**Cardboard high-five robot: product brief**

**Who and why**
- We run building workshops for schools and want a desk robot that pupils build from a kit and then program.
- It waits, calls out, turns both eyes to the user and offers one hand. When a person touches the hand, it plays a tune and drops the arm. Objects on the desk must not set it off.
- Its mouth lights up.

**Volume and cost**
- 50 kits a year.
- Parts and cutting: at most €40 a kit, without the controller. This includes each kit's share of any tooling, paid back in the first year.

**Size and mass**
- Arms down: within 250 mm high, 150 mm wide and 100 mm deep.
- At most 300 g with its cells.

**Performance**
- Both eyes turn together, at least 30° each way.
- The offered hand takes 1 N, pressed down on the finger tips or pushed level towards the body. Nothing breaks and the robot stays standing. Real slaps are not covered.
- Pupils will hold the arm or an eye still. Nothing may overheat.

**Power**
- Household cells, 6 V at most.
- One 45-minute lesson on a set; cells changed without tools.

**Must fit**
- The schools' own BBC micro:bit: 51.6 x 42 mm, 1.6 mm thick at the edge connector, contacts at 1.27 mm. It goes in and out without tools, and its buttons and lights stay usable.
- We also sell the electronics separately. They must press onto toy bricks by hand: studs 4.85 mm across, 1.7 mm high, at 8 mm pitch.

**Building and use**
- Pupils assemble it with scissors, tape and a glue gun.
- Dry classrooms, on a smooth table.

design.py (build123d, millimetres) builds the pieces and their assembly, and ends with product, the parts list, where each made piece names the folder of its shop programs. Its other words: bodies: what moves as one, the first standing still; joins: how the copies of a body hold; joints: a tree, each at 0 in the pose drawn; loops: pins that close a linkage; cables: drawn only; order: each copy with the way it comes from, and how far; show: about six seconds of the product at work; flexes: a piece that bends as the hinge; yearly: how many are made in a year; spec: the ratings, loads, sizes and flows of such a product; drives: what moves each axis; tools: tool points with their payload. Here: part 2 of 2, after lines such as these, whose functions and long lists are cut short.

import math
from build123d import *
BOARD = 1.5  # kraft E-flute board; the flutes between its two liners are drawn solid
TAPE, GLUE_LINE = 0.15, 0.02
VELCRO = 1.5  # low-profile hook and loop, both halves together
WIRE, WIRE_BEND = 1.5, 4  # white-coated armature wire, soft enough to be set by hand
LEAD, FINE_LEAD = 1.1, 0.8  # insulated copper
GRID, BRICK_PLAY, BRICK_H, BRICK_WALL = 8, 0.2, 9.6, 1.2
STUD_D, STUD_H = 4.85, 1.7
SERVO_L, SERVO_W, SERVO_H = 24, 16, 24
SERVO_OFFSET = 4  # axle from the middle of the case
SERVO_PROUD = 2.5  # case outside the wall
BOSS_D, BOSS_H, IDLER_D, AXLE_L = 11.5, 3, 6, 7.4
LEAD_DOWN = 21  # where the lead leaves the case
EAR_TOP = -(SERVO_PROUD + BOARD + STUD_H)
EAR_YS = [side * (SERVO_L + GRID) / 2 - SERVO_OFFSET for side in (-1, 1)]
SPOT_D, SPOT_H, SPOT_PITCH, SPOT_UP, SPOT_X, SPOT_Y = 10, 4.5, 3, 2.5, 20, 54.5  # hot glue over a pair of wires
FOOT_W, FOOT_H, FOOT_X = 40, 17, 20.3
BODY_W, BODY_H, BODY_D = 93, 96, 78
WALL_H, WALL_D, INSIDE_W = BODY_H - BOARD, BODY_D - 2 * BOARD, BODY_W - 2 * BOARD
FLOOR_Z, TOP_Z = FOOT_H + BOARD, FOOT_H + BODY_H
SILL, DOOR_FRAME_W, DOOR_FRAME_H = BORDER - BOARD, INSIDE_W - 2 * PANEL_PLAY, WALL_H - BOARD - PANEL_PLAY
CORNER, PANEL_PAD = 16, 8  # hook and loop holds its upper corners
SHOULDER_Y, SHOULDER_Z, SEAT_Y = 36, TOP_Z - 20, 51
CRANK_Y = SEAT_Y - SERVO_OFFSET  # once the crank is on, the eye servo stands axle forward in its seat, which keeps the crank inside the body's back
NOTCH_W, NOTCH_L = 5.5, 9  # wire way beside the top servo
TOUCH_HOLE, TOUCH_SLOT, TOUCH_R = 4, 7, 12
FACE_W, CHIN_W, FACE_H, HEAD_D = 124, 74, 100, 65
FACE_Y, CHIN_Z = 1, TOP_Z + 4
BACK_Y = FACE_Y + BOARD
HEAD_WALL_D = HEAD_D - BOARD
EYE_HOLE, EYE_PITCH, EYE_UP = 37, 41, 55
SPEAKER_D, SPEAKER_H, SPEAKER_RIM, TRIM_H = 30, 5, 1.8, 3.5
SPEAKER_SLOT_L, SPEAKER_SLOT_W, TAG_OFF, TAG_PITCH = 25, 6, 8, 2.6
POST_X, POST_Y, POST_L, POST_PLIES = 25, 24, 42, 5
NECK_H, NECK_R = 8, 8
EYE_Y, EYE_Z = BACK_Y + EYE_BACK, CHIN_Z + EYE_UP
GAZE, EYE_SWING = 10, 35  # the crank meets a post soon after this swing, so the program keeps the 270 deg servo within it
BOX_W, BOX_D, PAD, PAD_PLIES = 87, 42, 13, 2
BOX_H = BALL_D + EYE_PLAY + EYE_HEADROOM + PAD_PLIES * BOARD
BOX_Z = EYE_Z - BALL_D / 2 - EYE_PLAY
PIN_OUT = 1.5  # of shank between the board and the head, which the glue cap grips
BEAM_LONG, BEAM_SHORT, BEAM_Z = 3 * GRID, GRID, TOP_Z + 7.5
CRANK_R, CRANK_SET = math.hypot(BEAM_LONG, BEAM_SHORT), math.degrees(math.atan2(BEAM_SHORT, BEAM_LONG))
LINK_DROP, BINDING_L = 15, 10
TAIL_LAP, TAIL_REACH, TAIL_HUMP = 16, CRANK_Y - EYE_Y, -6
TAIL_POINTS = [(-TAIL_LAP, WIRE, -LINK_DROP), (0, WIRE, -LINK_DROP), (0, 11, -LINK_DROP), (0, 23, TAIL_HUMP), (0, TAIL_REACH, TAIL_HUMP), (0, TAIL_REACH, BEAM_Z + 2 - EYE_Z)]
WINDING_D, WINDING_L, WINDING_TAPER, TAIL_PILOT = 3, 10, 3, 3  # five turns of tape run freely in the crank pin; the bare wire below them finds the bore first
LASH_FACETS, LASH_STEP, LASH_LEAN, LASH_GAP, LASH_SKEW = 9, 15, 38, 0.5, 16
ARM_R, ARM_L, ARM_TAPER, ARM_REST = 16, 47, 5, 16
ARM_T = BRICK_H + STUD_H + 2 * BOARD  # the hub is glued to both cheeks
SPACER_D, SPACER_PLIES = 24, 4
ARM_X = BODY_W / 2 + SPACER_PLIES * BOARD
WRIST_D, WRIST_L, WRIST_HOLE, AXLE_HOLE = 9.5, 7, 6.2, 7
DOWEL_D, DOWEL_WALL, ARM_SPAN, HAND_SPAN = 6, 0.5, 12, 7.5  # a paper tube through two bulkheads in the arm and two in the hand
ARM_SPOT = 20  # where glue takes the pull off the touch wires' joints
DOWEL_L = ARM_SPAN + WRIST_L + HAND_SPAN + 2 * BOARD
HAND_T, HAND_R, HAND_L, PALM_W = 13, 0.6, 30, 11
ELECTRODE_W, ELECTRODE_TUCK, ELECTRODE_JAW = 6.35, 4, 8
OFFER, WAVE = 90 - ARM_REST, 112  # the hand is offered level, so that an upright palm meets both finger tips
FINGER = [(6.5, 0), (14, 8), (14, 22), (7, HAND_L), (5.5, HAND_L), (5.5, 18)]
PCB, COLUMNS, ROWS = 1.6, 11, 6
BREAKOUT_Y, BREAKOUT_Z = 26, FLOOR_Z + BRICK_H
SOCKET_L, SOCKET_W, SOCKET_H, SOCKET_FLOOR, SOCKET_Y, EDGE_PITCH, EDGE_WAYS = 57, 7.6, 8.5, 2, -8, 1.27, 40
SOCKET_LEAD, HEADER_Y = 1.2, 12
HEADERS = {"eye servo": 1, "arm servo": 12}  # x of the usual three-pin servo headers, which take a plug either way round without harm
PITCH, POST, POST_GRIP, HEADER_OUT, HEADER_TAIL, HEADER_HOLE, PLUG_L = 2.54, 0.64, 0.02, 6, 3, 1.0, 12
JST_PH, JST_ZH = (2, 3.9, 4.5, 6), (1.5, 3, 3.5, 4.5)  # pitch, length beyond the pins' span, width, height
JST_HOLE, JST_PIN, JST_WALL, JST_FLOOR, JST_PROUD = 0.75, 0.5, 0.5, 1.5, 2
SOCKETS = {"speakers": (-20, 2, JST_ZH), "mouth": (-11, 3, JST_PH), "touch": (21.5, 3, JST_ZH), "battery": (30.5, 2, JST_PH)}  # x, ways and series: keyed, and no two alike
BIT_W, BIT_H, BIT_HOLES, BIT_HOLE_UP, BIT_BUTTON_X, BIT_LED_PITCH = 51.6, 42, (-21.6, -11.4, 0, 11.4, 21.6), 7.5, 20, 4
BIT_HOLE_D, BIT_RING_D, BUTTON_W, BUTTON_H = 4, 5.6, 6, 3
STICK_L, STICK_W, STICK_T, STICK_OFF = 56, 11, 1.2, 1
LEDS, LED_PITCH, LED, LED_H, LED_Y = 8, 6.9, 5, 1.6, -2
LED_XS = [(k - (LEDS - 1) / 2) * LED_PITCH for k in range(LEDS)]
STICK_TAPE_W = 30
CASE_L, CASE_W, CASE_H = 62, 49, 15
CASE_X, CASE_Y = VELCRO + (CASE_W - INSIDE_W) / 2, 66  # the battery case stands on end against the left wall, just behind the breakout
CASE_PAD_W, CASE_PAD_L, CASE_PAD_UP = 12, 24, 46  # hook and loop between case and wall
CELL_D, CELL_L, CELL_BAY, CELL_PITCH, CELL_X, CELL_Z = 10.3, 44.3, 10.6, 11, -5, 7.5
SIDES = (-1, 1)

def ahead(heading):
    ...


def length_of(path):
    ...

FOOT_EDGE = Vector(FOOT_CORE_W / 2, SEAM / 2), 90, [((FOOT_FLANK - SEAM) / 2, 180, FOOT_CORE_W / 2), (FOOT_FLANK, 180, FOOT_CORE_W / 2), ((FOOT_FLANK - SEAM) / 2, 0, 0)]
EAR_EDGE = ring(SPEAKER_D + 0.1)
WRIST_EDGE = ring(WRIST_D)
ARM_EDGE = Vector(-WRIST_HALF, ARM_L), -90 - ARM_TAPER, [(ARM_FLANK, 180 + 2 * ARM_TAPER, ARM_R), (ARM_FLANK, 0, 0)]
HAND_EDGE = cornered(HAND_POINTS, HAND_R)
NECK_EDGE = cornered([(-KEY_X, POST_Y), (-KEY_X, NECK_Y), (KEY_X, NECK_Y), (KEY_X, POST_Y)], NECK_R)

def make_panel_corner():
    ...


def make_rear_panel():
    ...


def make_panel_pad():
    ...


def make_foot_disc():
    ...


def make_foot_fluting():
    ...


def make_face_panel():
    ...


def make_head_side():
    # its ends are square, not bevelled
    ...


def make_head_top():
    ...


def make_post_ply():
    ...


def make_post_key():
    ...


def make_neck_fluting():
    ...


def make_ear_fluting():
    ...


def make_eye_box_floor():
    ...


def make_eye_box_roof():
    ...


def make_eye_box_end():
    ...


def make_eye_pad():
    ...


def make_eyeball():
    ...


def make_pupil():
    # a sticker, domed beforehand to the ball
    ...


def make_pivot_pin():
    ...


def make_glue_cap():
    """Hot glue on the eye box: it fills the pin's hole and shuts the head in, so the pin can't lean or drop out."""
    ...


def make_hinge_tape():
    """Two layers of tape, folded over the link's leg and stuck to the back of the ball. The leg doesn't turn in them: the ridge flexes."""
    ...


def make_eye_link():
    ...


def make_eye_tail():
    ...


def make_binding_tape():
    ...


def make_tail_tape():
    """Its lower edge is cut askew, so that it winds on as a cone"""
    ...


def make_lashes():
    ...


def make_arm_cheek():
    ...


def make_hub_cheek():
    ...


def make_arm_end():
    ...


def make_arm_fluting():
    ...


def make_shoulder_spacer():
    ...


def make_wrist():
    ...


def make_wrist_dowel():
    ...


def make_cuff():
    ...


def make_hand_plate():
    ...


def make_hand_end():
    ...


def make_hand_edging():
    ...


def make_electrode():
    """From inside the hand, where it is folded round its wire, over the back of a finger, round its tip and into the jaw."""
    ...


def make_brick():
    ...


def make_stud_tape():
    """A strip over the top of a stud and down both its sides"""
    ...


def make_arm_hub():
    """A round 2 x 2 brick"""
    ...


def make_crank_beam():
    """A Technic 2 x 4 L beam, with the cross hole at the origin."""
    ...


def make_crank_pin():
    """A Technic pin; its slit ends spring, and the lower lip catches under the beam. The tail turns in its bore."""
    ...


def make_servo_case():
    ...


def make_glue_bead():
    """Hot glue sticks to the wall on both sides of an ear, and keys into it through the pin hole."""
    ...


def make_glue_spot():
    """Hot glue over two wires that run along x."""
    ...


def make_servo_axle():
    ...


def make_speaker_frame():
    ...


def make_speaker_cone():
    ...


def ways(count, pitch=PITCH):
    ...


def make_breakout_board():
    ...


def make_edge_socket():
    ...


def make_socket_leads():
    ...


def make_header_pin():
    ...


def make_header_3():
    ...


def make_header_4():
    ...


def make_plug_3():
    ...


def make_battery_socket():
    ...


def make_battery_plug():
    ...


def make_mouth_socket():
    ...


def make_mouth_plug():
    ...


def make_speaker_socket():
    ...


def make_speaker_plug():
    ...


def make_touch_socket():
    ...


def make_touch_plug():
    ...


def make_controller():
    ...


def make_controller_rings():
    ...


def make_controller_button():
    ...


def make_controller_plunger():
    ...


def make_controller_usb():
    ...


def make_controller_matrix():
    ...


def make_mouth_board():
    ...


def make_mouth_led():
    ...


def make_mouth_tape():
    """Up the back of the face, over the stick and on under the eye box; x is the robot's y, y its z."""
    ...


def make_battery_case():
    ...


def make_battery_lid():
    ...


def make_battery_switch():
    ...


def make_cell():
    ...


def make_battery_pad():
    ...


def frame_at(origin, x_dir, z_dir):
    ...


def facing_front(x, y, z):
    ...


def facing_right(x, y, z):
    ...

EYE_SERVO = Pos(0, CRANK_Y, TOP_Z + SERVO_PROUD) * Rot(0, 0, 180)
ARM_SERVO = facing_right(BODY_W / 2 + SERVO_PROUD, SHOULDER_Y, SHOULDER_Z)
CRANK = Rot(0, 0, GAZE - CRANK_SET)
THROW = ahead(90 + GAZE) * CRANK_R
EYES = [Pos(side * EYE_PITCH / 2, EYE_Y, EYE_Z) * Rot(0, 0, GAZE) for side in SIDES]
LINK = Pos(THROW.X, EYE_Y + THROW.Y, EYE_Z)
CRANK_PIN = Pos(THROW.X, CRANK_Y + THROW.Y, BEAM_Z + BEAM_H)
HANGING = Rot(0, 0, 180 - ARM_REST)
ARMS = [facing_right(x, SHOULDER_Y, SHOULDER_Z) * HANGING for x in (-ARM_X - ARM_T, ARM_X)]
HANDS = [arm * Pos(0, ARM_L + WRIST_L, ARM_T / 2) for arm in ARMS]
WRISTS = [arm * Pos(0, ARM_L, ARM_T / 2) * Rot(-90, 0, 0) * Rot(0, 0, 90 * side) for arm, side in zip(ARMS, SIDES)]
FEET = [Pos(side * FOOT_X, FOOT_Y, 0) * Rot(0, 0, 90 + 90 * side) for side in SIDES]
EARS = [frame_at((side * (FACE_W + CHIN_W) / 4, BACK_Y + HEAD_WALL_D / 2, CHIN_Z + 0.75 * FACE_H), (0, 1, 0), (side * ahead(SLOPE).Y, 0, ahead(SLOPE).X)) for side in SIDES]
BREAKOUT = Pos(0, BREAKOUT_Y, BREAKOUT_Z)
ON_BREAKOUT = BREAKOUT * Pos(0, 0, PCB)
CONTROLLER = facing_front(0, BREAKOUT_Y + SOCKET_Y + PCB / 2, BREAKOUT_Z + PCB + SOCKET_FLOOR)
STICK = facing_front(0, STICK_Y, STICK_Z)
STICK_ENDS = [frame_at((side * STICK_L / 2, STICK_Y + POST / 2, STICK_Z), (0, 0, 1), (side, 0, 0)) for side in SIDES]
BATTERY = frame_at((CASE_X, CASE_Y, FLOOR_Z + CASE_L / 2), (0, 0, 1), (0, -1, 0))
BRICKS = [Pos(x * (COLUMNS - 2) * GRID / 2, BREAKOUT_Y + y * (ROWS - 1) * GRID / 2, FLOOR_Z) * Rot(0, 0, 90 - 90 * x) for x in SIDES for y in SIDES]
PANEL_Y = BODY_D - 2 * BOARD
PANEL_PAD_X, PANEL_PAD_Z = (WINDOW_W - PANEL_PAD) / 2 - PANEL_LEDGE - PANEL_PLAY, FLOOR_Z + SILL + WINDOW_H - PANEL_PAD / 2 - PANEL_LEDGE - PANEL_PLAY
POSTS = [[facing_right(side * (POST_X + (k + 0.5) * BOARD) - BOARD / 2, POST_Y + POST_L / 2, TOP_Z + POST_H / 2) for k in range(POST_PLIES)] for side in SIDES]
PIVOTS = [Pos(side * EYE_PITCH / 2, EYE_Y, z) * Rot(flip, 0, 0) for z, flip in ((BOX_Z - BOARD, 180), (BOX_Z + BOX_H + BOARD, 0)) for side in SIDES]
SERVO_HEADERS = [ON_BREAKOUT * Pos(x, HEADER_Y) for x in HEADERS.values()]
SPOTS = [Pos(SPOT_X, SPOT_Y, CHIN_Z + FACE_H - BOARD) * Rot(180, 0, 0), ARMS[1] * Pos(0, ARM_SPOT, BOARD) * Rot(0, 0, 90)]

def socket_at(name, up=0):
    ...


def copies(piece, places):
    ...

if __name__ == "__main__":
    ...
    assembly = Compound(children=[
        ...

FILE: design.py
        *copies(make_panel_corner(), [facing_front(side * (DOOR_FRAME_W - CORNER) / 2, PANEL_Y - BOARD, FLOOR_Z + DOOR_FRAME_H - CORNER / 2) for side in SIDES]),  # Panel corner
        *copies(make_panel_pad(), [facing_front(side * PANEL_PAD_X, y, PANEL_PAD_Z) for y in (PANEL_Y, PANEL_Y - VELCRO / 2) for side in SIDES]),  # Panel pad
        facing_front(0, PANEL_Y + BOARD, FLOOR_Z) * make_rear_panel(),  # Rear panel-1
        *copies(make_foot_disc(), [foot * Pos(0, 0, z) for foot in FEET for z in (0, FOOT_H - BOARD)]),  # Foot disc
        *copies(make_foot_fluting(), FEET),  # Foot fluting
        *copies(make_servo_case(), [EYE_SERVO, ARM_SERVO]),  # Servo case
        *copies(make_servo_axle(), [EYE_SERVO * Pos(0, 0, BOSS_H) * CRANK, ARM_SERVO * Pos(0, 0, BOSS_H) * HANGING]),  # Servo axle
        *copies(make_glue_bead(), [servo * Pos(0, y, EAR_TOP + STUD_H) for servo in (EYE_SERVO, ARM_SERVO) for y in EAR_YS]),  # Glue bead
        *copies(make_brick(), BRICKS),  # Brick
        *copies(make_stud_tape(), [brick * Pos(GRID / 2, 0, BRICK_H) for brick in BRICKS]),  # Stud tape
        BREAKOUT * make_breakout_board(),  # Breakout board-1
        ON_BREAKOUT * Pos(0, SOCKET_Y) * make_edge_socket(),  # Edge socket-1
        ON_BREAKOUT * Pos(0, SOCKET_Y) * make_socket_leads(),  # Socket leads-1
        *copies(make_header_3(), SERVO_HEADERS),  # Three-way header
        *copies(make_plug_3(), [bar * Pos(0, 0, PITCH) for bar in [*SERVO_HEADERS, STICK_ENDS[1] * Pos(PITCH / 2, 0)]]),  # Three-way plug
        socket_at("battery") * make_battery_socket(),  # Battery socket-1
        socket_at("battery", JST_FLOOR) * make_battery_plug(),  # Battery plug-1
        socket_at("mouth") * make_mouth_socket(),  # Mouth socket-1
        socket_at("mouth", JST_FLOOR) * make_mouth_plug(),  # Mouth plug-1
        socket_at("speakers") * make_speaker_socket(),  # Speaker socket-1
        socket_at("speakers", JST_FLOOR) * make_speaker_plug(),  # Speaker plug-1
        socket_at("touch") * make_touch_socket(),  # Touch socket-1
        socket_at("touch", JST_FLOOR) * make_touch_plug(),  # Touch plug-1
        CONTROLLER * make_controller(),  # Controller-1
        *copies(make_controller_button(), [CONTROLLER * Pos(side * BIT_BUTTON_X, BIT_H / 2, PCB) for side in SIDES]),  # Controller button
        *copies(make_controller_plunger(), [CONTROLLER * Pos(side * BIT_BUTTON_X, BIT_H / 2, PCB + BUTTON_H) for side in SIDES]),  # Controller plunger
        CONTROLLER * make_controller_rings(),  # Controller rings-1
        CONTROLLER * Pos(0, BIT_H + 1, -1.3) * make_controller_usb(),  # Controller USB socket-1
        CONTROLLER * Pos(0, BIT_H / 2, PCB) * make_controller_matrix(),  # Controller LED matrix-1
        BATTERY * make_battery_case(),  # Battery case-1
        BATTERY * make_battery_lid(),  # Battery lid-1
        BATTERY * make_battery_switch(),  # Battery switch-1
        *copies(make_battery_pad(), [facing_right(x - INSIDE_W / 2, CASE_Y - CASE_H / 2, FLOOR_Z + CASE_PAD_UP) for x in (VELCRO / 2, 0)]),  # Battery pad
        *copies(make_cell(), [BATTERY * Pos(CELL_X, y, CELL_Z) * Rot(0, 90 * (-1) ** k, 0) * Pos(0, 0, -CELL_L / 2) for k, y in enumerate(ways(4, CELL_PITCH))]),  # Cell
        Pos(0, 0, TOP_Z) * make_neck_fluting(),  # Neck fluting-1
        *copies(make_post_ply(), [ply for post in POSTS for k, ply in enumerate(post) if k != POST_PLIES // 2]),  # Post ply
        *copies(make_post_key(), [post[POST_PLIES // 2] for post in POSTS]),  # Post key
        facing_front(0, BACK_Y, CHIN_Z) * make_face_panel(),  # Face panel-1
        *copies(make_head_side(), [frame_at((0, BACK_Y, CHIN_Z), (-1, 0, 0), (0, 1, 0)), facing_front(0, FACE_Y + HEAD_D, CHIN_Z)]),  # Head side
        Pos(0, BACK_Y + HEAD_WALL_D / 2, CHIN_Z + FACE_H - BOARD) * make_head_top(),  # Head top-1
        *copies(make_speaker_frame(), EARS),  # Speaker
        *copies(make_speaker_cone(), EARS),  # Speaker cone
        *copies(make_ear_fluting(), EARS),  # Ear fluting
        *copies(make_lashes(), [facing_front(side * EYE_PITCH / 2, EYE_Y, EYE_Z) * Rot(0, 0, -side * LASH_SKEW) for side in SIDES]),  # Lashes
        STICK * make_mouth_board(),  # Mouth board-1
        *copies(make_mouth_led(), [STICK * Pos(x, LED_Y, STICK_T) for x in LED_XS]),  # Mouth LED
        *copies(make_header_4(), STICK_ENDS),  # Four-way header
        *copies(make_header_pin(), [bar * Pos(x, 0) for count, bars in ((3, SERVO_HEADERS), (4, STICK_ENDS)) for bar in bars for x in ways(count)]),  # Header pin
        facing_right(-STICK_TAPE_W / 2, 0, 0) * make_mouth_tape(),  # Mouth tape-1
        Pos(0, BACK_Y, BOX_Z - BOARD) * make_eye_box_floor(),  # Eye box floor-1
        Pos(0, BACK_Y, BOX_Z + BOX_H) * make_eye_box_roof(),  # Eye box roof-1
        *copies(make_eye_box_end(), [facing_right(x, BACK_Y + BOX_D / 2, BOX_Z + BOX_H / 2) for x in (-BOX_W / 2, BOX_W / 2 - BOARD)]),  # Eye box end
        *copies(make_eye_pad(), [Pos(side * EYE_PITCH / 2, EYE_Y, BOX_Z + BOX_H - (k + 1) * BOARD) for side in SIDES for k in range(PAD_PLIES)]),  # Eye pad
        *copies(make_pivot_pin(), [pivot * Pos(0, 0, PIN_OUT) for pivot in PIVOTS]),  # Pivot pin
        *copies(make_glue_cap(), PIVOTS),  # Glue cap
        *copies(make_eyeball(), EYES),  # Eyeball
        *copies(make_pupil(), [eye * Rot(90, 0, 0) for eye in EYES]),  # Pupil
        *copies(make_hinge_tape(), EYES),  # Hinge tape
        LINK * make_eye_link(),  # Eye link-1
        LINK * make_eye_tail(),  # Eye tail-1
        LINK * Pos(1 - TAIL_LAP, WIRE / 2, -LINK_DROP) * make_binding_tape(),  # Binding tape-1
        LINK * Pos(*TAIL_POINTS[-1]) * Pos(0, 0, TAIL_PILOT) * make_tail_tape(),  # Tail tape-1
        CRANK_PIN * make_crank_pin(),  # Crank pin-1
        Pos(0, CRANK_Y, BEAM_Z) * CRANK * make_crank_beam(),  # Crank beam-1
        *copies(make_shoulder_spacer(), [facing_right(-BODY_W / 2 - (k + 1) * BOARD, SHOULDER_Y, SHOULDER_Z) for k in range(SPACER_PLIES)]),  # Shoulder spacer
        *copies(make_arm_cheek(), [ARMS[0], ARMS[0] * Pos(0, 0, ARM_T - BOARD), ARMS[1] * Pos(0, 0, ARM_T - BOARD)]),  # Arm cheek
        ARMS[1] * make_hub_cheek(),  # Hub cheek-1
        ARMS[1] * Pos(0, 0, BOARD) * make_arm_hub(),  # Arm hub-1
        *copies(make_arm_end(), [arm * Pos(0, y, ARM_T / 2) * Rot(90, 0, 0) for arm in ARMS for y in (ARM_L, ARM_L - ARM_SPAN)]),  # Arm end
        *copies(make_arm_fluting(), ARMS),  # Arm fluting
        *copies(make_wrist_dowel(), [wrist * Pos(0, 0, -ARM_SPAN - BOARD) for wrist in WRISTS]),  # Wrist dowel
        *copies(make_wrist(), WRISTS),  # Wrist
        *copies(make_cuff(), WRISTS),  # Cuff
        *copies(make_hand_end(), [hand * Pos(0, y) * Rot(-90, 0, 0) for hand in HANDS for y in (0, HAND_SPAN)]),  # Hand end
        *copies(make_hand_plate(), [hand * Pos(0, 0, z) for hand in HANDS for z in (-HAND_T / 2, HAND_T / 2 - BOARD)]),  # Hand plate
        *copies(make_hand_edging(), [hand * Pos(0, 0, -HAND_T / 2) for hand in HANDS]),  # Hand edging
        *copies(make_electrode(), [HANDS[1], HANDS[1] * Rot(0, 180, 0)]),  # Electrode
        *copies(make_glue_spot(), SPOTS),  # Glue spot
    ])


def each(name, *numbers):
    return [f"{name}-{n}" for n in numbers]


def glued(first, *others):
    return [[first, other, "glue"] for other in others]


def put(way, travel, *names):
    return {"put": list(names), "from": list(way), "travel": travel}


def point(place, x=0, y=0, z=0):
    return list((place * Pos(x, y, z)).position)


def direction(place, x=0, y=0, z=0):
    return list((place * Pos(x, y, z)).position - place.position)


UP, DOWN, LEFT, RIGHT, FORE, AFT = (0, 0, 1), (0, 0, -1), (-1, 0, 0), (1, 0, 0), (0, -1, 0), (0, 1, 0)
KRAFT = "#b8925c"
CARD = ["Floor", "Body top", "Plain wall", "Servo wall", "Frame", "Panel seat", "Panel stop", "Panel corner", "Rear panel", "Foot disc", "Post ply", "Post key",
        "Face panel", "Head side", "Head top", "Lashes", "Eye box floor", "Eye box roof", "Eye box end", "Eye pad", "Shoulder spacer",
        "Arm cheek", "Hub cheek", "Arm end", "Wrist", "Hand end", "Hand plate", "Hand edging"]
SERVO = "Geekservo brick-compatible hobby servo, 270 deg, 4.8 to 6 V, 0.09 N m, 0.6 A stalled"
MICROBIT = "BBC micro:bit controller, 3.3 V"
SOCKET = "micro:bit edge connector socket, 80 ways, upright, 1.27 mm pitch"
SPEAKER = "small loudspeaker 30 x 5, 8 ohm, 0.5 W"
CASE = "switched battery box for four AAA cells, 6 V"
PIN_STRIP = "snap-off pin header strip, 2.54 mm pitch, 3 A"
HOT_GLUE = "hot-melt glue, EVA resin, from a 7 mm stick"
WHITE_TAPE = "white self-adhesive cloth tape, cut from the roll"
HOOK_AND_LOOP = "self-adhesive low-profile hook-and-loop tape"
SINGLE_FACE_G = 300e-6  # grams a mm2


def bought(name, material, finish, grams):
    return {"bought": name, "material": material, "finish": finish, "grams": grams}


def wrapping(edge, width):
    """A straight strip off the roll, which is glued round the edge as it is wound on."""
    length = round(length_of(edge))
    name = f"single-face corrugated kraft paper, E flute, cut from the roll, {width:g} x {length}"
    return {**bought(name, "card", KRAFT, round(SINGLE_FACE_G * width * length, 2)), "flexible": True}


PIECES = {
    **{name: {"folder": name.lower().replace(" ", "_"), "material": "card", "finish": KRAFT} for name in CARD},
    "Pupil": {"folder": "pupil", "material": "PVC", "finish": "black plastic"},
    "Eye link": {"folder": "eye_link", "material": "aluminium 1050-H14", "finish": "white paint"},
    "Eye tail": {"folder": "eye_tail", "material": "aluminium 1050-H14", "finish": "white paint"},
    "Breakout board": {"folder": "breakout_board", "material": "FR4", "finish": "#35206b plastic"},
    "Mouth board": {"folder": "mouth_board", "material": "FR4", "finish": "black plastic"},
    "Foot fluting": wrapping(FOOT_EDGE, FOOT_H),
    "Arm fluting": wrapping(ARM_EDGE, ARM_T),
    "Neck fluting": wrapping(NECK_EDGE, NECK_H),
    "Ear fluting": wrapping(EAR_EDGE, TRIM_H),
    "Cuff": wrapping(WRIST_EDGE, WRIST_L),
    "Servo case": bought(SERVO, "acetal (POM)", "#8d9296 plastic", 11.6),
    "Servo axle": bought(SERVO, "acetal (POM)", "white plastic", 0.4),
    "Glue bead": bought(HOT_GLUE, "resin", "clear", 0.7),
    "Glue spot": bought(HOT_GLUE, "resin", "clear", 0.25),
    "Glue cap": bought(HOT_GLUE, "resin", "clear", 0.2),
    "Wrist dowel": bought("paper drinking straw 6 x 0.5, cut to length", "card", KRAFT, 0.2),
    "Brick": bought("clear toy brick 1 x 2, LEGO 3065", "PC", "clear", 0.8),
    "Arm hub": bought("round toy brick 2 x 2 with cross hole, LEGO 3941", "ABS", "grey plastic", 1.1),
    "Crank beam": bought("Technic L beam 2 x 4, LEGO 32140", "ABS", "#a5ca18 plastic", 1.4),
    "Crank pin": {**bought("Technic pin, LEGO 3673", "ABS", "black plastic", 0.16), "flexible": True},
    "Eyeball": bought("table-tennis ball 40 mm", "ABS", "white plastic", 2.7),
    "Pivot pin": bought("sewing pin 0.65 x 12", "steel", "nickel", 0.04),
    "Hinge tape": bought(WHITE_TAPE + ", 20 x 36", "fabric", "#ecebe6 plastic", 0.15),
    "Binding tape": bought(WHITE_TAPE + ", 10 x 27", "fabric", "#ecebe6 plastic", 0.05),
    "Tail tape": bought(WHITE_TAPE + ", 10 x 35", "fabric", "#ecebe6 plastic", 0.05),
    "Stud tape": bought(WHITE_TAPE + ", 3 x 8", "fabric", "#ecebe6 plastic", 0.005),
    "Mouth tape": bought(WHITE_TAPE + ", 30 x 30", "fabric", "#ecebe6 plastic", 0.16),
    "Electrode": bought("conductive nylon tape 6.35 mm, self-adhesive, as a touch contact", "fabric", "#b9bab2 plastic", 0.05),
    "Speaker": bought(SPEAKER, "ABS", "black plastic", 5),
    "Speaker cone": bought(SPEAKER, "PET", "#c8ccd2 plastic", 0.15),
    "Mouth LED": bought("WS2812B addressable LED 5050, 5 V, 55 mA", "PA6", "white plastic", 0.1),
    "Controller": bought(MICROBIT, "FR4", "#14181c plastic", 7.2),
    "Controller button": bought(MICROBIT, "steel", "zinc steel", 0.25),
    "Controller plunger": bought(MICROBIT, "PA6", "black plastic", 0.015),
    "Controller rings": bought(MICROBIT, "copper", "gold", 0.2),
    "Controller USB socket": bought(MICROBIT, "steel", "zinc steel", 0.25),
    "Controller LED matrix": bought(MICROBIT, "PC", "#f0d8d0 plastic", 0.05),
    "Edge socket": bought(SOCKET, "PA6-GF30", "black plastic", 4.5),
    "Socket leads": bought(SOCKET, "phosphor bronze", "tin", 0.11),
    "Three-way header": bought(PIN_STRIP, "PBT-GF30", "black plastic", 0.06),
    "Four-way header": bought(PIN_STRIP, "PBT-GF30", "black plastic", 0.08),
    "Header pin": bought(PIN_STRIP, "brass", "gold", 0.04),
    "Three-way plug": bought("crimp plug 1x3, 2.54 mm pitch, female, 3 A", "PA6", "black plastic", 0.3),
    "Battery socket": bought("JST PH socket B2B-PH-K, 2 A", "PA6", "white plastic", 0.15),
    "Battery plug": bought("JST PH plug PHR-2, 2 A", "PA6", "white plastic", 0.1),
    "Mouth socket": bought("JST PH socket B3B-PH-K, 2 A", "PA6", "white plastic", 0.2),
    "Mouth plug": bought("JST PH plug PHR-3, 2 A", "PA6", "white plastic", 0.15),
    "Speaker socket": bought("JST ZH socket B2B-ZR, 1 A", "PA6", "white plastic", 0.07),
    "Speaker plug": bought("JST ZH plug ZHR-2, 1 A", "PA6", "white plastic", 0.05),
    "Touch socket": bought("JST ZH socket B3B-ZR, 1 A", "PA6", "white plastic", 0.1),
    "Touch plug": bought("JST ZH plug ZHR-3, 1 A", "PA6", "white plastic", 0.07),
    "Battery case": bought(CASE, "ABS", "black plastic", 19.8),
    "Battery lid": bought(CASE, "ABS", "black plastic", 5.2),
    "Battery switch": bought(CASE, "ABS", "grey plastic", 0.1),
    "Battery pad": bought(HOOK_AND_LOOP + ", 12 x 24", "fabric", "black plastic", 0.09),
    "Panel pad": bought(HOOK_AND_LOOP + ", 8 x 8", "fabric", "black plastic", 0.02),
    "Cell": {"bought": "CELL AAA", "finish": "zinc steel", "grams": 11.5},
}

PIN_BARS = [bar for word, count, bars in (("Three", 3, 2), ("Four", 4, 2)) for bar in each(f"{word}-way header", *range(1, bars + 1)) for _ in range(count)]
PINS = each("Header pin", *range(1, len(PIN_BARS) + 1))
BREAKOUT_PINS, STICK_PINS = PINS[:-8], PINS[-8:]
KEYED = ["Speaker", "Mouth", "Touch", "Battery"]
POST_STACKS = [[*each("Post ply", 4 * n - 3, 4 * n - 2), f"Post key-{n}", *each("Post ply", 4 * n - 1, 4 * n)] for n in (1, 2)]
JOINS = [
    *glued("Floor-1", "Plain wall-1", "Servo wall-1", "Frame-1", "Frame-2", "Foot disc-2", "Foot disc-4", *each("Brick", 1, 2, 3, 4)),
    *glued("Body top-1", "Plain wall-1", "Servo wall-1", "Frame-1", "Frame-2", "Neck fluting-1", *POST_STACKS[0], *POST_STACKS[1]),
    *glued("Frame-1", "Plain wall-1", "Servo wall-1"),
    *glued("Frame-2", "Plain wall-1", "Servo wall-1", "Panel seat-1"),
    *glued("Panel seat-1", "Panel stop-1"),
    *glued("Panel stop-1", "Panel corner-1", "Panel corner-2"),
    *glued("Panel corner-1", "Panel pad-3"),
    *glued("Panel corner-2", "Panel pad-4"),
    *glued("Rear panel-1", "Panel pad-1", "Panel pad-2"),
    # Panel and battery case stand on the floor; their hook and loop clings, and peels apart for new cells
    ["Rear panel-1", "Floor-1", "rests"],
    ["Battery case-1", "Floor-1", "rests"],
    # The beads don't bond to the acetal cases: they hold them by the ears' pin holes
    *glued("Body top-1", "Glue bead-1", "Glue bead-2"),
    *glued("Servo wall-1", "Glue bead-3", "Glue bead-4"),
    *glued("Foot fluting-1", "Foot disc-1", "Foot disc-2"),
    *glued("Foot fluting-2", "Foot disc-3", "Foot disc-4"),
    *[[f"Brick-{n}", f"Stud tape-{n}", "glue"] for n in (1, 2, 3, 4)],
    *[[tape, "Breakout board-1", "press"] for tape in each("Stud tape", 1, 2, 3, 4)],
    *[[part, "Breakout board-1", "solder"] for part in ["Socket leads-1", *[f"{name} socket-1" for name in KEYED], *BREAKOUT_PINS]],
    *[[pin, bar, "press"] for pin, bar in zip(BREAKOUT_PINS + STICK_PINS, PIN_BARS)],
    *[[pin, bar.replace("header", "plug"), "press"] for pin, bar in zip(BREAKOUT_PINS, PIN_BARS)],
    *[[pin, "Three-way plug-3", "press"] for pin in STICK_PINS[-3:]],
    *[[f"{name} plug-1", f"{name} socket-1", "press"] for name in KEYED],
    ["Controller-1", "Edge socket-1", "press"],
    ["Battery lid-1", "Battery case-1", "snap"],
    *glued("Battery pad-1", "Battery case-1"),
    *glued("Battery pad-2", "Plain wall-1"),
    *glued("Neck fluting-1", "Face panel-1"),
    *[[a, b, "glue"] for stack in POST_STACKS for a, b in zip(stack, stack[1:])],
    *glued("Eye box floor-1", "Eye box end-1", "Eye box end-2", "Glue cap-1", "Glue cap-2", *POST_STACKS[0], *POST_STACKS[1]),
    *glued("Eye box roof-1", "Eye box end-1", "Eye box end-2", "Glue cap-3", "Glue cap-4", "Eye pad-1", "Eye pad-3"),
    *[[f"Glue cap-{n}", f"Pivot pin-{n}", "glue"] for n in (1, 2, 3, 4)],
    *glued("Eye pad-1", "Eye pad-2"),
    *glued("Eye pad-3", "Eye pad-4"),
    *glued("Face panel-1", "Eye box floor-1", "Eye box roof-1", "Eye box end-1", "Eye box end-2", "Head side-1", "Head side-2", "Head top-1", "Lashes-1", "Lashes-2"),
    *glued("Head top-1", "Head side-1", "Head side-2", "Glue spot-1"),
    *glued("Mouth tape-1", "Face panel-1", "Mouth board-1", "Eye box floor-1"),
    *[[part, "Mouth board-1", "solder"] for part in [*each("Mouth LED", *range(1, LEDS + 1)), *STICK_PINS]],
    *[join for n in (1, 2) for join in [
        *glued(f"Speaker-{n}", f"Head side-{n}", f"Ear fluting-{n}"),
        *glued(f"Eyeball-{n}", f"Pupil-{n}", f"Hinge tape-{n}"),
        *glued(f"Wrist dowel-{n}", *each("Arm end", 2 * n - 1, 2 * n), *each("Hand end", 2 * n - 1, 2 * n)),
        *glued(f"Wrist-{n}", f"Arm end-{2 * n - 1}", f"Hand end-{2 * n - 1}", f"Cuff-{n}"),
        *glued(f"Hand plate-{2 * n - 1}", f"Hand edging-{n}", *each("Hand end", 2 * n - 1, 2 * n)),
        *glued(f"Hand plate-{2 * n}", f"Hand edging-{n}", *each("Hand end", 2 * n - 1, 2 * n)),
    ]],
    *glued("Binding tape-1", "Eye link-1", "Eye tail-1"),
    *glued("Tail tape-1", "Eye tail-1"),
    *glued("Eye link-1", "Hinge tape-1", "Hinge tape-2"),
    ["Crank pin-1", "Crank beam-1", "snap"],
    ["Servo axle-1", "Crank beam-1", "press"],
    ["Servo axle-2", "Arm hub-1", "press"],
    *glued("Shoulder spacer-1", "Plain wall-1"),
    *[[f"Shoulder spacer-{n}", f"Shoulder spacer-{n + 1}", "glue"] for n in range(1, SPACER_PLIES)],
    *glued("Arm cheek-1", "Arm end-1", "Arm end-2", "Arm fluting-1"),
    *glued("Arm cheek-2", "Arm end-1", "Arm end-2", "Arm fluting-1", f"Shoulder spacer-{SPACER_PLIES}"),
    *glued("Arm cheek-3", "Arm end-3", "Arm end-4", "Arm fluting-2", "Arm hub-1"),
    *glued("Hub cheek-1", "Arm end-3", "Arm end-4", "Arm fluting-2", "Arm hub-1", "Glue spot-2"),
    *glued("Hand edging-2", "Electrode-1", "Electrode-2"),
]


def wound(*names):
    return {"put": list(names), "in_place": "wound"}


def poured(*names):
    return {"put": list(names), "in_place": "poured"}


def brick_steps(n):
    return {"group": f"brick {n}", "steps": [{"put": [f"Brick-{n}"]}, put(UP, 10, f"Stud tape-{n}")]}


def foot_steps(n):
    return {"group": f"foot {n}", "steps": [{"put": [f"Foot disc-{2 * n - 1}"]}, wound(f"Foot fluting-{n}"), put(UP, 10, f"Foot disc-{2 * n}")]}


def post_steps(n):
    first, *others = POST_STACKS[n - 1]
    return {"group": f"post {n}", "steps": [{"put": [first]}, *[put((SIDES[n - 1], 0, 0), 10, ply) for ply in others]]}


def eye_steps(n):
    return {"group": f"eye {n}", "steps": [{"put": [f"Eyeball-{n}"]}, put(-THROW / CRANK_R, 10, f"Pupil-{n}")]}


def ear_steps(n):
    return [put(direction(EARS[n - 1], z=1), 10, f"Speaker-{n}", f"Speaker cone-{n}"), wound(f"Ear fluting-{n}")]


def arm_steps(n, first, hub, spot, last, tapes):
    """The touch wires are folded into the tapes and led out through the straw before the hand is shut. They follow the straw into the open arm,
    leave by the cheek's hole and are glued down before the arm is shut; their contacts go into the plug last."""
    along, back = direction(ARMS[n - 1], y=1), direction(ARMS[n - 1], y=-1)
    return [
        {"group": f"hand {n}", "steps": [
            {"put": [f"Hand edging-{n}"]}, *tapes, put(LEFT, 10, f"Hand plate-{2 * n - 1}"), put(RIGHT, 20, *each("Hand end", 2 * n - 1, 2 * n)),
            put(back, 20, f"Wrist dowel-{n}"), put(RIGHT, 10, f"Hand plate-{2 * n}"), put(back, 30, f"Wrist-{n}"), wound(f"Cuff-{n}")]},
        {"group": f"arm {n}", "steps": [
            {"put": [first]}, *hub, put(RIGHT, 20, *each("Arm end", 2 * n - 1, 2 * n)), put(along, 20, f"@hand {n}"), *spot, put(RIGHT, 10, last), wound(f"Arm fluting-{n}")]},
    ]


# The laser scribes where the feet, the shoulder spacers and the arm hub are glued on
ORDER = [
    {"put": ["Floor-1"]},
    *[brick_steps(n) for n in (1, 2, 3, 4)],
    {"group": "breakout", "steps": [
        {"put": ["Breakout board-1"]}, put(UP, 15, "Edge socket-1", "Socket leads-1"),
        put(UP, 15, *[f"{name} socket-1" for name in KEYED], *each("Three-way header", 1, 2), *BREAKOUT_PINS),
        *[put(DOWN, 10, f"@brick {n}") for n in (1, 2, 3, 4)]]},
    put(UP, 15, "@breakout"),  # the board spaces the bricks while their glue sets

    {"group": "servo wall", "steps": [{"put": ["Servo wall-1"]}, put(LEFT, 20, "Servo case-2", "Servo axle-2"), poured(*each("Glue bead", 3, 4))]},
    put(RIGHT, 30, "@servo wall"),
    {"group": "plain wall", "steps": [{"put": ["Plain wall-1"]}, put(RIGHT, 10, "Battery pad-2")]},
    put(LEFT, 10, "@plain wall"),
    put(FORE, 10, "Frame-1"),
    {"group": "rear frame", "steps": [
        {"put": ["Frame-2"]}, put(FORE, 10, "Panel seat-1"), put(FORE, 10, "Panel stop-1"), put(FORE, 10, *each("Panel corner", 1, 2)), put(AFT, 10, *each("Panel pad", 3, 4))]},
    put(AFT, 10, "@rear frame"),
    {"group": "top", "steps": [{"put": ["Body top-1"]}, put(DOWN, 20, "Servo case-1", "Servo axle-1"), poured(*each("Glue bead", 1, 2))]},
    put(UP, 30, "@top"),
    foot_steps(1), put(DOWN, 10, "@foot 1"),
    foot_steps(2), put(DOWN, 10, "@foot 2"),
    put(UP, 10, "Crank beam-1"),
    put(UP, 15, "Crank pin-1"),
    post_steps(1), put(UP, 40, "@post 1"),
    post_steps(2), put(UP, 40, "@post 2"),
    put(UP, 40, "Neck fluting-1"),
    eye_steps(1), eye_steps(2),
    {"group": "link", "steps": [{"put": ["Eye link-1"]}, put(AFT, 10, "Eye tail-1"), wound("Binding tape-1"), wound("Tail tape-1"), put(THROW / CRANK_R, 20, *each("Hinge tape", 1, 2))]},
    {"group": "roof", "steps": [{"put": ["Eye box roof-1"]}, put(DOWN, 10, "Eye pad-1", "Eye pad-3"), put(DOWN, 10, "Eye pad-2", "Eye pad-4")]},
    {"group": "eye box", "steps": [
        {"put": ["Eye box floor-1"]}, put(UP, 10, "Eye box end-1", "Eye box end-2"), put(UP, 45, "@eye 1"), put(UP, 45, "@eye 2"), put(UP, 10, "@roof"),
        put(DOWN, 15, *each("Pivot pin", 1, 2)), put(UP, 15, *each("Pivot pin", 3, 4)), poured(*each("Glue cap", 1, 2, 3, 4)), put(THROW / CRANK_R, 30, "@link")]},
    {"group": "mouth", "steps": [
        {"put": ["Mouth board-1"]}, put(FORE, 10, *each("Mouth LED", *range(1, LEDS + 1))), put(AFT, 10, *each("Four-way header", 1, 2), *STICK_PINS), put(RIGHT, 15, "Three-way plug-3")]},
    {"group": "head", "steps": [
        {"put": ["Face panel-1"]}, {"put": ["Lashes-1", "Lashes-2"], "path": [[0, 0, -1], [0, 15, 0]]}, put(AFT, 30, "@eye box"),
        {"put": ["@mouth"], "path": [[0, 2, 0], [0, 0, -40]]}, {"put": ["Mouth tape-1"], "path": [[0, 5, 0], [0, 0, -40]]},
        put(LEFT, 30, "Head side-1"), put(RIGHT, 30, "Head side-2"), put(UP, 10, "Head top-1"), *ear_steps(1), *ear_steps(2), poured("Glue spot-1")]},
    put(UP, 45, "@head"),
    *[put(LEFT, 25, f"Shoulder spacer-{n + 1}") for n in range(SPACER_PLIES)],
    *arm_steps(1, "Arm cheek-1", [], [], "Arm cheek-2", []),
    put(LEFT, 25, "@arm 1"),
    *arm_steps(2, "Hub cheek-1", [put(RIGHT, 10, "Arm hub-1")], [poured("Glue spot-2")], "Arm cheek-3", [put(RIGHT, 15, "Electrode-1", "Electrode-2")]),
    put(RIGHT, 25, "@arm 2"),
    # What follows goes in through the two windows, and comes out the same way; the battery case needn't be unplugged for it
    {"put": [*[f"{name} plug-1" for name in KEYED], *each("Three-way plug", 1, 2)], "path": [[0, 0, 10], [0, 50, 0]]},
    {"group": "battery", "steps": [
        {"put": ["Battery case-1", "Battery switch-1"]}, put(FORE, 20, *each("Cell", 1, 2, 3, 4)), put(DOWN, 55, "Battery lid-1"), put(LEFT, 10, "Battery pad-1")]},
    {"put": ["@battery"], "path": [[8, 0, 0], [0, 0, 5], [0, 35, 0]]},
    {"put": ["Controller-1", *each("Controller button", 1, 2), *each("Controller plunger", 1, 2), "Controller rings-1", "Controller USB socket-1", "Controller LED matrix-1"], "path": [[0, 0, 8], [0, -30, 0]]},
    {"group": "panel", "steps": [{"put": ["Rear panel-1"]}, put(FORE, 10, *each("Panel pad", 1, 2))]},
    {"put": ["@panel"], "turn": {"at": [0, PANEL_Y + BOARD, FLOOR_Z + SILL], "axis": LEFT, "angle": 20}, "path": [[0, 2, 5.5], [0, 15, 0]]},
]

PLUG_TOP = BREAKOUT_Z + PCB + PITCH + PLUG_L
NOTCH_X, NOTCH_Y = -(SERVO_W + NOTCH_W) / 2, SEAT_Y - SERVO_L / 2
TOUCH_Y = SHOULDER_Y + TOUCH_R + BOARD


def fixed(at, way):
    return ["frame", list(at), list(Vector(way).normalized())]


def on_arm(at, way):
    return ["arm", point(ARMS[1], *at), direction(ARMS[1], *Vector(way).normalized())]


def backward(stations):
    return [[body, at, [-v for v in way]] for body, at, way in reversed(stations)]


def cable(colour, *stations, d=LEAD):
    return {"d": d, "finish": f"{colour} plastic", "through": list(stations)}


def into_plug(name, k):
    if name in HEADERS:
        return fixed((HEADERS[name] + ways(3)[k], BREAKOUT_Y + HEADER_Y, PLUG_TOP), DOWN)
    x, count, (pitch, ends, width, height) = SOCKETS[name]
    return fixed(point(socket_at(name, height + JST_PROUD), ways(count, pitch)[k]), DOWN)


def down_the_notch(k):
    at = Vector(NOTCH_X, NOTCH_Y + (k + 1) * 1.5, TOP_Z)
    return [fixed(at + Vector(0, 0, 4), DOWN), fixed(at - Vector(0, 0, 10), DOWN)]


def eye_servo_lead(k, colour):
    y, z = SEAT_Y + SERVO_L / 2, TOP_Z + SERVO_PROUD - LEAD_DOWN + (1 - k) * LEAD
    return cable(colour, fixed((0, y, z), AFT), fixed((6, y + 5, z), RIGHT), fixed((12, y - 1, z), FORE), fixed((11, 49, z - 3), (-0.3, -1, -0.6)),
                 fixed((2 + k * LEAD, 41, TOP_Z - 42), (-0.2, -0.2, -1)), into_plug("eye servo", k))


def arm_servo_lead(k, colour):
    x, y, z = BODY_W / 2 + SERVO_PROUD - LEAD_DOWN, SHOULDER_Y + (k - 1) * LEAD, SHOULDER_Z - SERVO_OFFSET - SERVO_L / 2
    return cable(colour, fixed((x, y, z), DOWN), fixed((x - 7, y, z - 7), LEFT), fixed((x - 17 + k * LEAD, y, z - 16), DOWN), into_plug("arm servo", k))


def mouth_lead(k, colour):
    x, y, z = point(STICK_ENDS[1], PITCH / 2 + ways(3)[k], 0, PITCH + PLUG_L)
    bend = 3.6
    return cable(colour, fixed((x, y, z), RIGHT), fixed((x + bend, y + bend, z), AFT), fixed((x, y + 2 * bend, z), LEFT), fixed((-34, y + 2 * bend, z), LEFT),
                 fixed((-34 - bend, y + 3 * bend, z), AFT), fixed((-34, y + 4 * bend, z), RIGHT), fixed((-15, 27 + k, z - 4), (0.4, 1, -0.5)), *down_the_notch(k), into_plug("mouth", k))


def from_speaker(side, pole):
    ear, y = EARS[side > 0], pole * TAG_PITCH / 2
    return [fixed(point(ear, TAG_OFF, y, -0.8), direction(ear, 1, 0, -1)), fixed(point(ear, TAG_OFF + 7, y, -4.2), direction(ear, 1, 0, -0.2))]


def under_the_roof(k):
    """From right to left, through the spot of glue."""
    y, z = SPOT_Y + ways(2, SPOT_PITCH)[k], CHIN_Z + FACE_H - BOARD - SPOT_UP
    return [fixed((x, y, z), LEFT) for x in (SPOT_X + SPOT_D / 2, -SPOT_X)]


def past_the_post(k):
    return [fixed((-47, 54 + k, EYE_Z - 3), DOWN), fixed((-30, 52 + k, BOX_Z + 1), (1, -0.1, -0.2)), *down_the_notch(3 + k), into_plug("speakers", k)]


def touch_lead(k, colour):
    side, z = SIDES[k], SHOULDER_Z + SIDES[k] * FINE_LEAD / 2
    gap, hand, x = (BODY_W / 2 + ARM_X) / 2, ARM_L + WRIST_L, side * FINE_LEAD / 2
    spot, mouth = BOARD + SPOT_UP, ARM_L - ARM_SPAN - BOARD
    start, heading, runs = HAND_EDGE
    tuck = start + ahead(heading) * (ELECTRODE_TUCK - 1) + ahead(heading + 90) * TAPE
    return cable(colour, *backward([into_plug("touch", 2 * k)]), fixed((30 + x, TOUCH_Y, SHOULDER_Z - 22), (0.2, 0.2, 1)), fixed((BODY_W / 2 - 4, TOUCH_Y, z), RIGHT), fixed((BODY_W / 2, TOUCH_Y, z), RIGHT),
                 fixed((gap, TOUCH_Y, z - 4), DOWN), fixed((gap, TOUCH_Y - 4, z - 26), FORE),
                 on_arm((-TOUCH_R + x, 4, -3), (0, -1, 0)), on_arm((-TOUCH_R + x, 0, 0.5), (0, 0, 1)), on_arm((-TOUCH_R + x, 5, spot), (0.1, 1, 0)),
                 on_arm((side * SPOT_PITCH / 2, ARM_SPOT - SPOT_D / 2, spot), (0, 1, 0)), on_arm((side * SPOT_PITCH / 2, ARM_SPOT + SPOT_D / 2, spot), (0, 1, 0)),
                 on_arm((x, mouth, ARM_T / 2), (0, 1, 0)), on_arm((x, mouth + DOWEL_L, ARM_T / 2), (0, 1, 0)), on_arm((side * 4, mouth + DOWEL_L + 3.4, ARM_T / 2), (side, 0, 0)),
                 on_arm((side * 8.2, hand + 8, ARM_T / 2), (0, -1, 0)), on_arm((side * tuck.X, hand + tuck.Y, ARM_T / 2), (0, -1, 0)), d=FINE_LEAD)


def battery_lead(k, colour):
    """150 long: the loop beside the case lets it out of the rear window while it is plugged in."""
    x, y, z = point(BATTERY, CASE_L / 2, 5 - CASE_W / 2, 4 + 2 * k)
    over = SOCKETS["battery"][0] + ways(2, JST_PH[0])[k]
    return cable(colour, fixed((x, y, z), UP), fixed((x + 6, y, z + 5), RIGHT), fixed((x + 12, y, z - 1), DOWN), fixed((x + 14, y, FLOOR_Z + 12), DOWN),
                 fixed((x + 21, y, FLOOR_Z + 5), RIGHT), fixed((over, y, FLOOR_Z + 13), UP), fixed((over, 59, FLOOR_Z + 27), (0, -0.3, 1)), fixed((over, 48, FLOOR_Z + 37), FORE),
                 into_plug("battery", k))


# Rails
#   VBAT   four AAA cells, 6 V new and 4.8 V spent, with about 1 ohm; through the box's switch, the battery leads and J1; the switch stops the robot
#   VMAIN  VBAT behind the resettable fuse F1 (holds 1.1 A, trips at 2 A), buffered by C1: 0.4 A in use, 1.2 A more for the seconds that both servos may stall.
#          Both stalled, it sags to 4.5 V on new cells and to 3.5 V on spent ones
#   VEYE, VARM  VMAIN behind F2 and F3 (hold 0.12 A, trip at 0.3 A): a servo runs on 0.1 A, and one that stays blocked, at up to 0.6 A, is cut off on new cells;
#          on spent ones, at 0.4 A or less, the fuse's own resistance may keep it from tripping
#   VLED   step-down converter U2, 1 A, 4.1 V, low enough for 3.3 V data; below that it passes VMAIN through. 0.44 A for a white mouth, 0.25 A peak for the speakers, 0.25 W lost
#   +3V3   low-dropout regulator U1, 30 mA for the micro:bit, which keeps 3.2 V at the deepest sag; the diode D1 before it keeps a USB lead from feeding the other rails
# Loads
#   eye servo (motor, driver and potentiometer in its case)   P13, J5, brown, red and orange lead
#   arm servo (likewise)                                      P14, J6, brown, red and orange lead
#   mouth, eight WS2812B                                      P8 through R3, J3, blue, green and yellow lead
#   two 8 ohm speakers in series                              P0 through Q1, J4, red and black lead
#   touch electrodes                                          P2 (the micro:bit's own 10 M pull-up) and ground, the outer ways of J7, two fine leads
# The servo leads are 250 long; their spare length, which lies behind the micro:bit, is left out
CABLES = [
    *[lead(k, colour) for lead in (eye_servo_lead, arm_servo_lead) for k, colour in enumerate(("#4a2418", "#c8241c", "#f07a1c"))],
    *[mouth_lead(k, colour) for k, colour in enumerate(("#e6d22a", "#13805a", "#1650b8"))],
    cable("#c8241c", *from_speaker(-1, 1), *past_the_post(0)),
    cable("#c8241c", *from_speaker(1, 1), *under_the_roof(0), *backward(from_speaker(-1, -1))),
    cable("black", *from_speaker(1, -1), *under_the_roof(1), fixed((-40, 56, EYE_Z + 24), (-0.5, 0, -1)), *past_the_post(1)),
    *[touch_lead(k, colour) for k, colour in enumerate(("black", "white"))],
    *[battery_lead(k, colour) for k, colour in enumerate(("#c8241c", "black"))],
]

product = {
    "name": "High-Fivey cardboard high-five robot",
    "yearly": 50,
    "pieces": PIECES,
    "bodies": {
        "frame": ["Floor-1"],
        "arm": ["Servo axle-2", "Arm hub-1", "Hub cheek-1", "Arm cheek-3", "Arm end-3", "Arm end-4", "Arm fluting-2", "Glue spot-2", "Wrist dowel-2", "Wrist-2",
                "Cuff-2", "Hand end-3", "Hand end-4", "Hand plate-3", "Hand plate-4", "Hand edging-2", "Electrode-1", "Electrode-2"],
        "crank": ["Servo axle-1", "Crank beam-1", "Crank pin-1"],
        "link": ["Eye link-1", "Eye tail-1", "Binding tape-1", "Tail tape-1"],
        "left eye": ["Eyeball-1", "Pupil-1", "Hinge tape-1"],
        "right eye": ["Eyeball-2", "Pupil-2", "Hinge tape-2"],
    },
    "joins": JOINS,
    "joints": [
        {"name": "shoulder", "type": "hinge", "on": "frame", "moves": "arm", "at": [ARM_X, SHOULDER_Y, SHOULDER_Z], "axis": LEFT, "range": [-137 - ARM_REST, 133 - ARM_REST]},
        {"name": "eye crank", "type": "hinge", "on": "frame", "moves": "crank", "at": [0, CRANK_Y, BEAM_Z], "axis": UP, "range": [-EYE_SWING - GAZE, EYE_SWING - GAZE]},
        {"name": "crank pin", "type": "hinge", "on": "crank", "moves": "link", "at": point(CRANK_PIN), "axis": UP},
        {"name": "left tape", "type": "hinge", "on": "link", "moves": "left eye", "at": point(EYES[0], y=CRANK_R), "axis": UP, "flexes": "Hinge tape-1"},
        {"name": "right tape", "type": "hinge", "on": "link", "moves": "right eye", "at": point(EYES[1], y=CRANK_R), "axis": UP, "flexes": "Hinge tape-2"},
    ],
    # Each eye turns on its two sewing pins
    "loops": [{"between": ["frame", eye], "at": point(place), "axis": UP} for eye, place in zip(("left eye", "right eye"), EYES)],
    "drives": [
        {"joint": "shoulder", "by": ["Servo case-2", "Servo axle-2"], "rated": 0.05, "peak": 0.09, "speed": 500},
        {"joint": "eye crank", "by": ["Servo case-1", "Servo axle-1"], "rated": 0.05, "peak": 0.09, "speed": 500},
    ],
    "tools": [{"on": "Hand edging-2", "at": point(HANDS[1], y=HAND_L), "payload_kg": 0}],
    "cables": CABLES,
    "order": ORDER,
    "show": [
        {"move": {"eye crank": -EYE_SWING - GAZE}, "seconds": 0.8},
        {"move": {"eye crank": EYE_SWING - GAZE}, "seconds": 1},
        {"move": {"eye crank": -GAZE, "shoulder": WAVE}, "seconds": 1.2},
        {"move": {"shoulder": OFFER}, "seconds": 0.5},
        {"light": True, "seconds": 0.8},
        {"move": {"shoulder": WAVE}, "seconds": 0.4},
        {"move": {"shoulder": -30, "eye crank": 0}, "seconds": 1.2},
        {"move": {"shoulder": 0}, "seconds": 0.4},
    ],
    # The hand is for touching: the servo gives way at 1 N across the finger tips, and 1.4 N along the offered hand lifts the toes. It won't stand a slap.
    "spec": {"grams": 270, "volts": 6, "loads": [{"on": "Hand edging-2", "newtons": 1, "way": direction(HANDS[1], x=-1), "at": point(HANDS[1], FINGER[2][0], FINGER[2][1])}]},
}
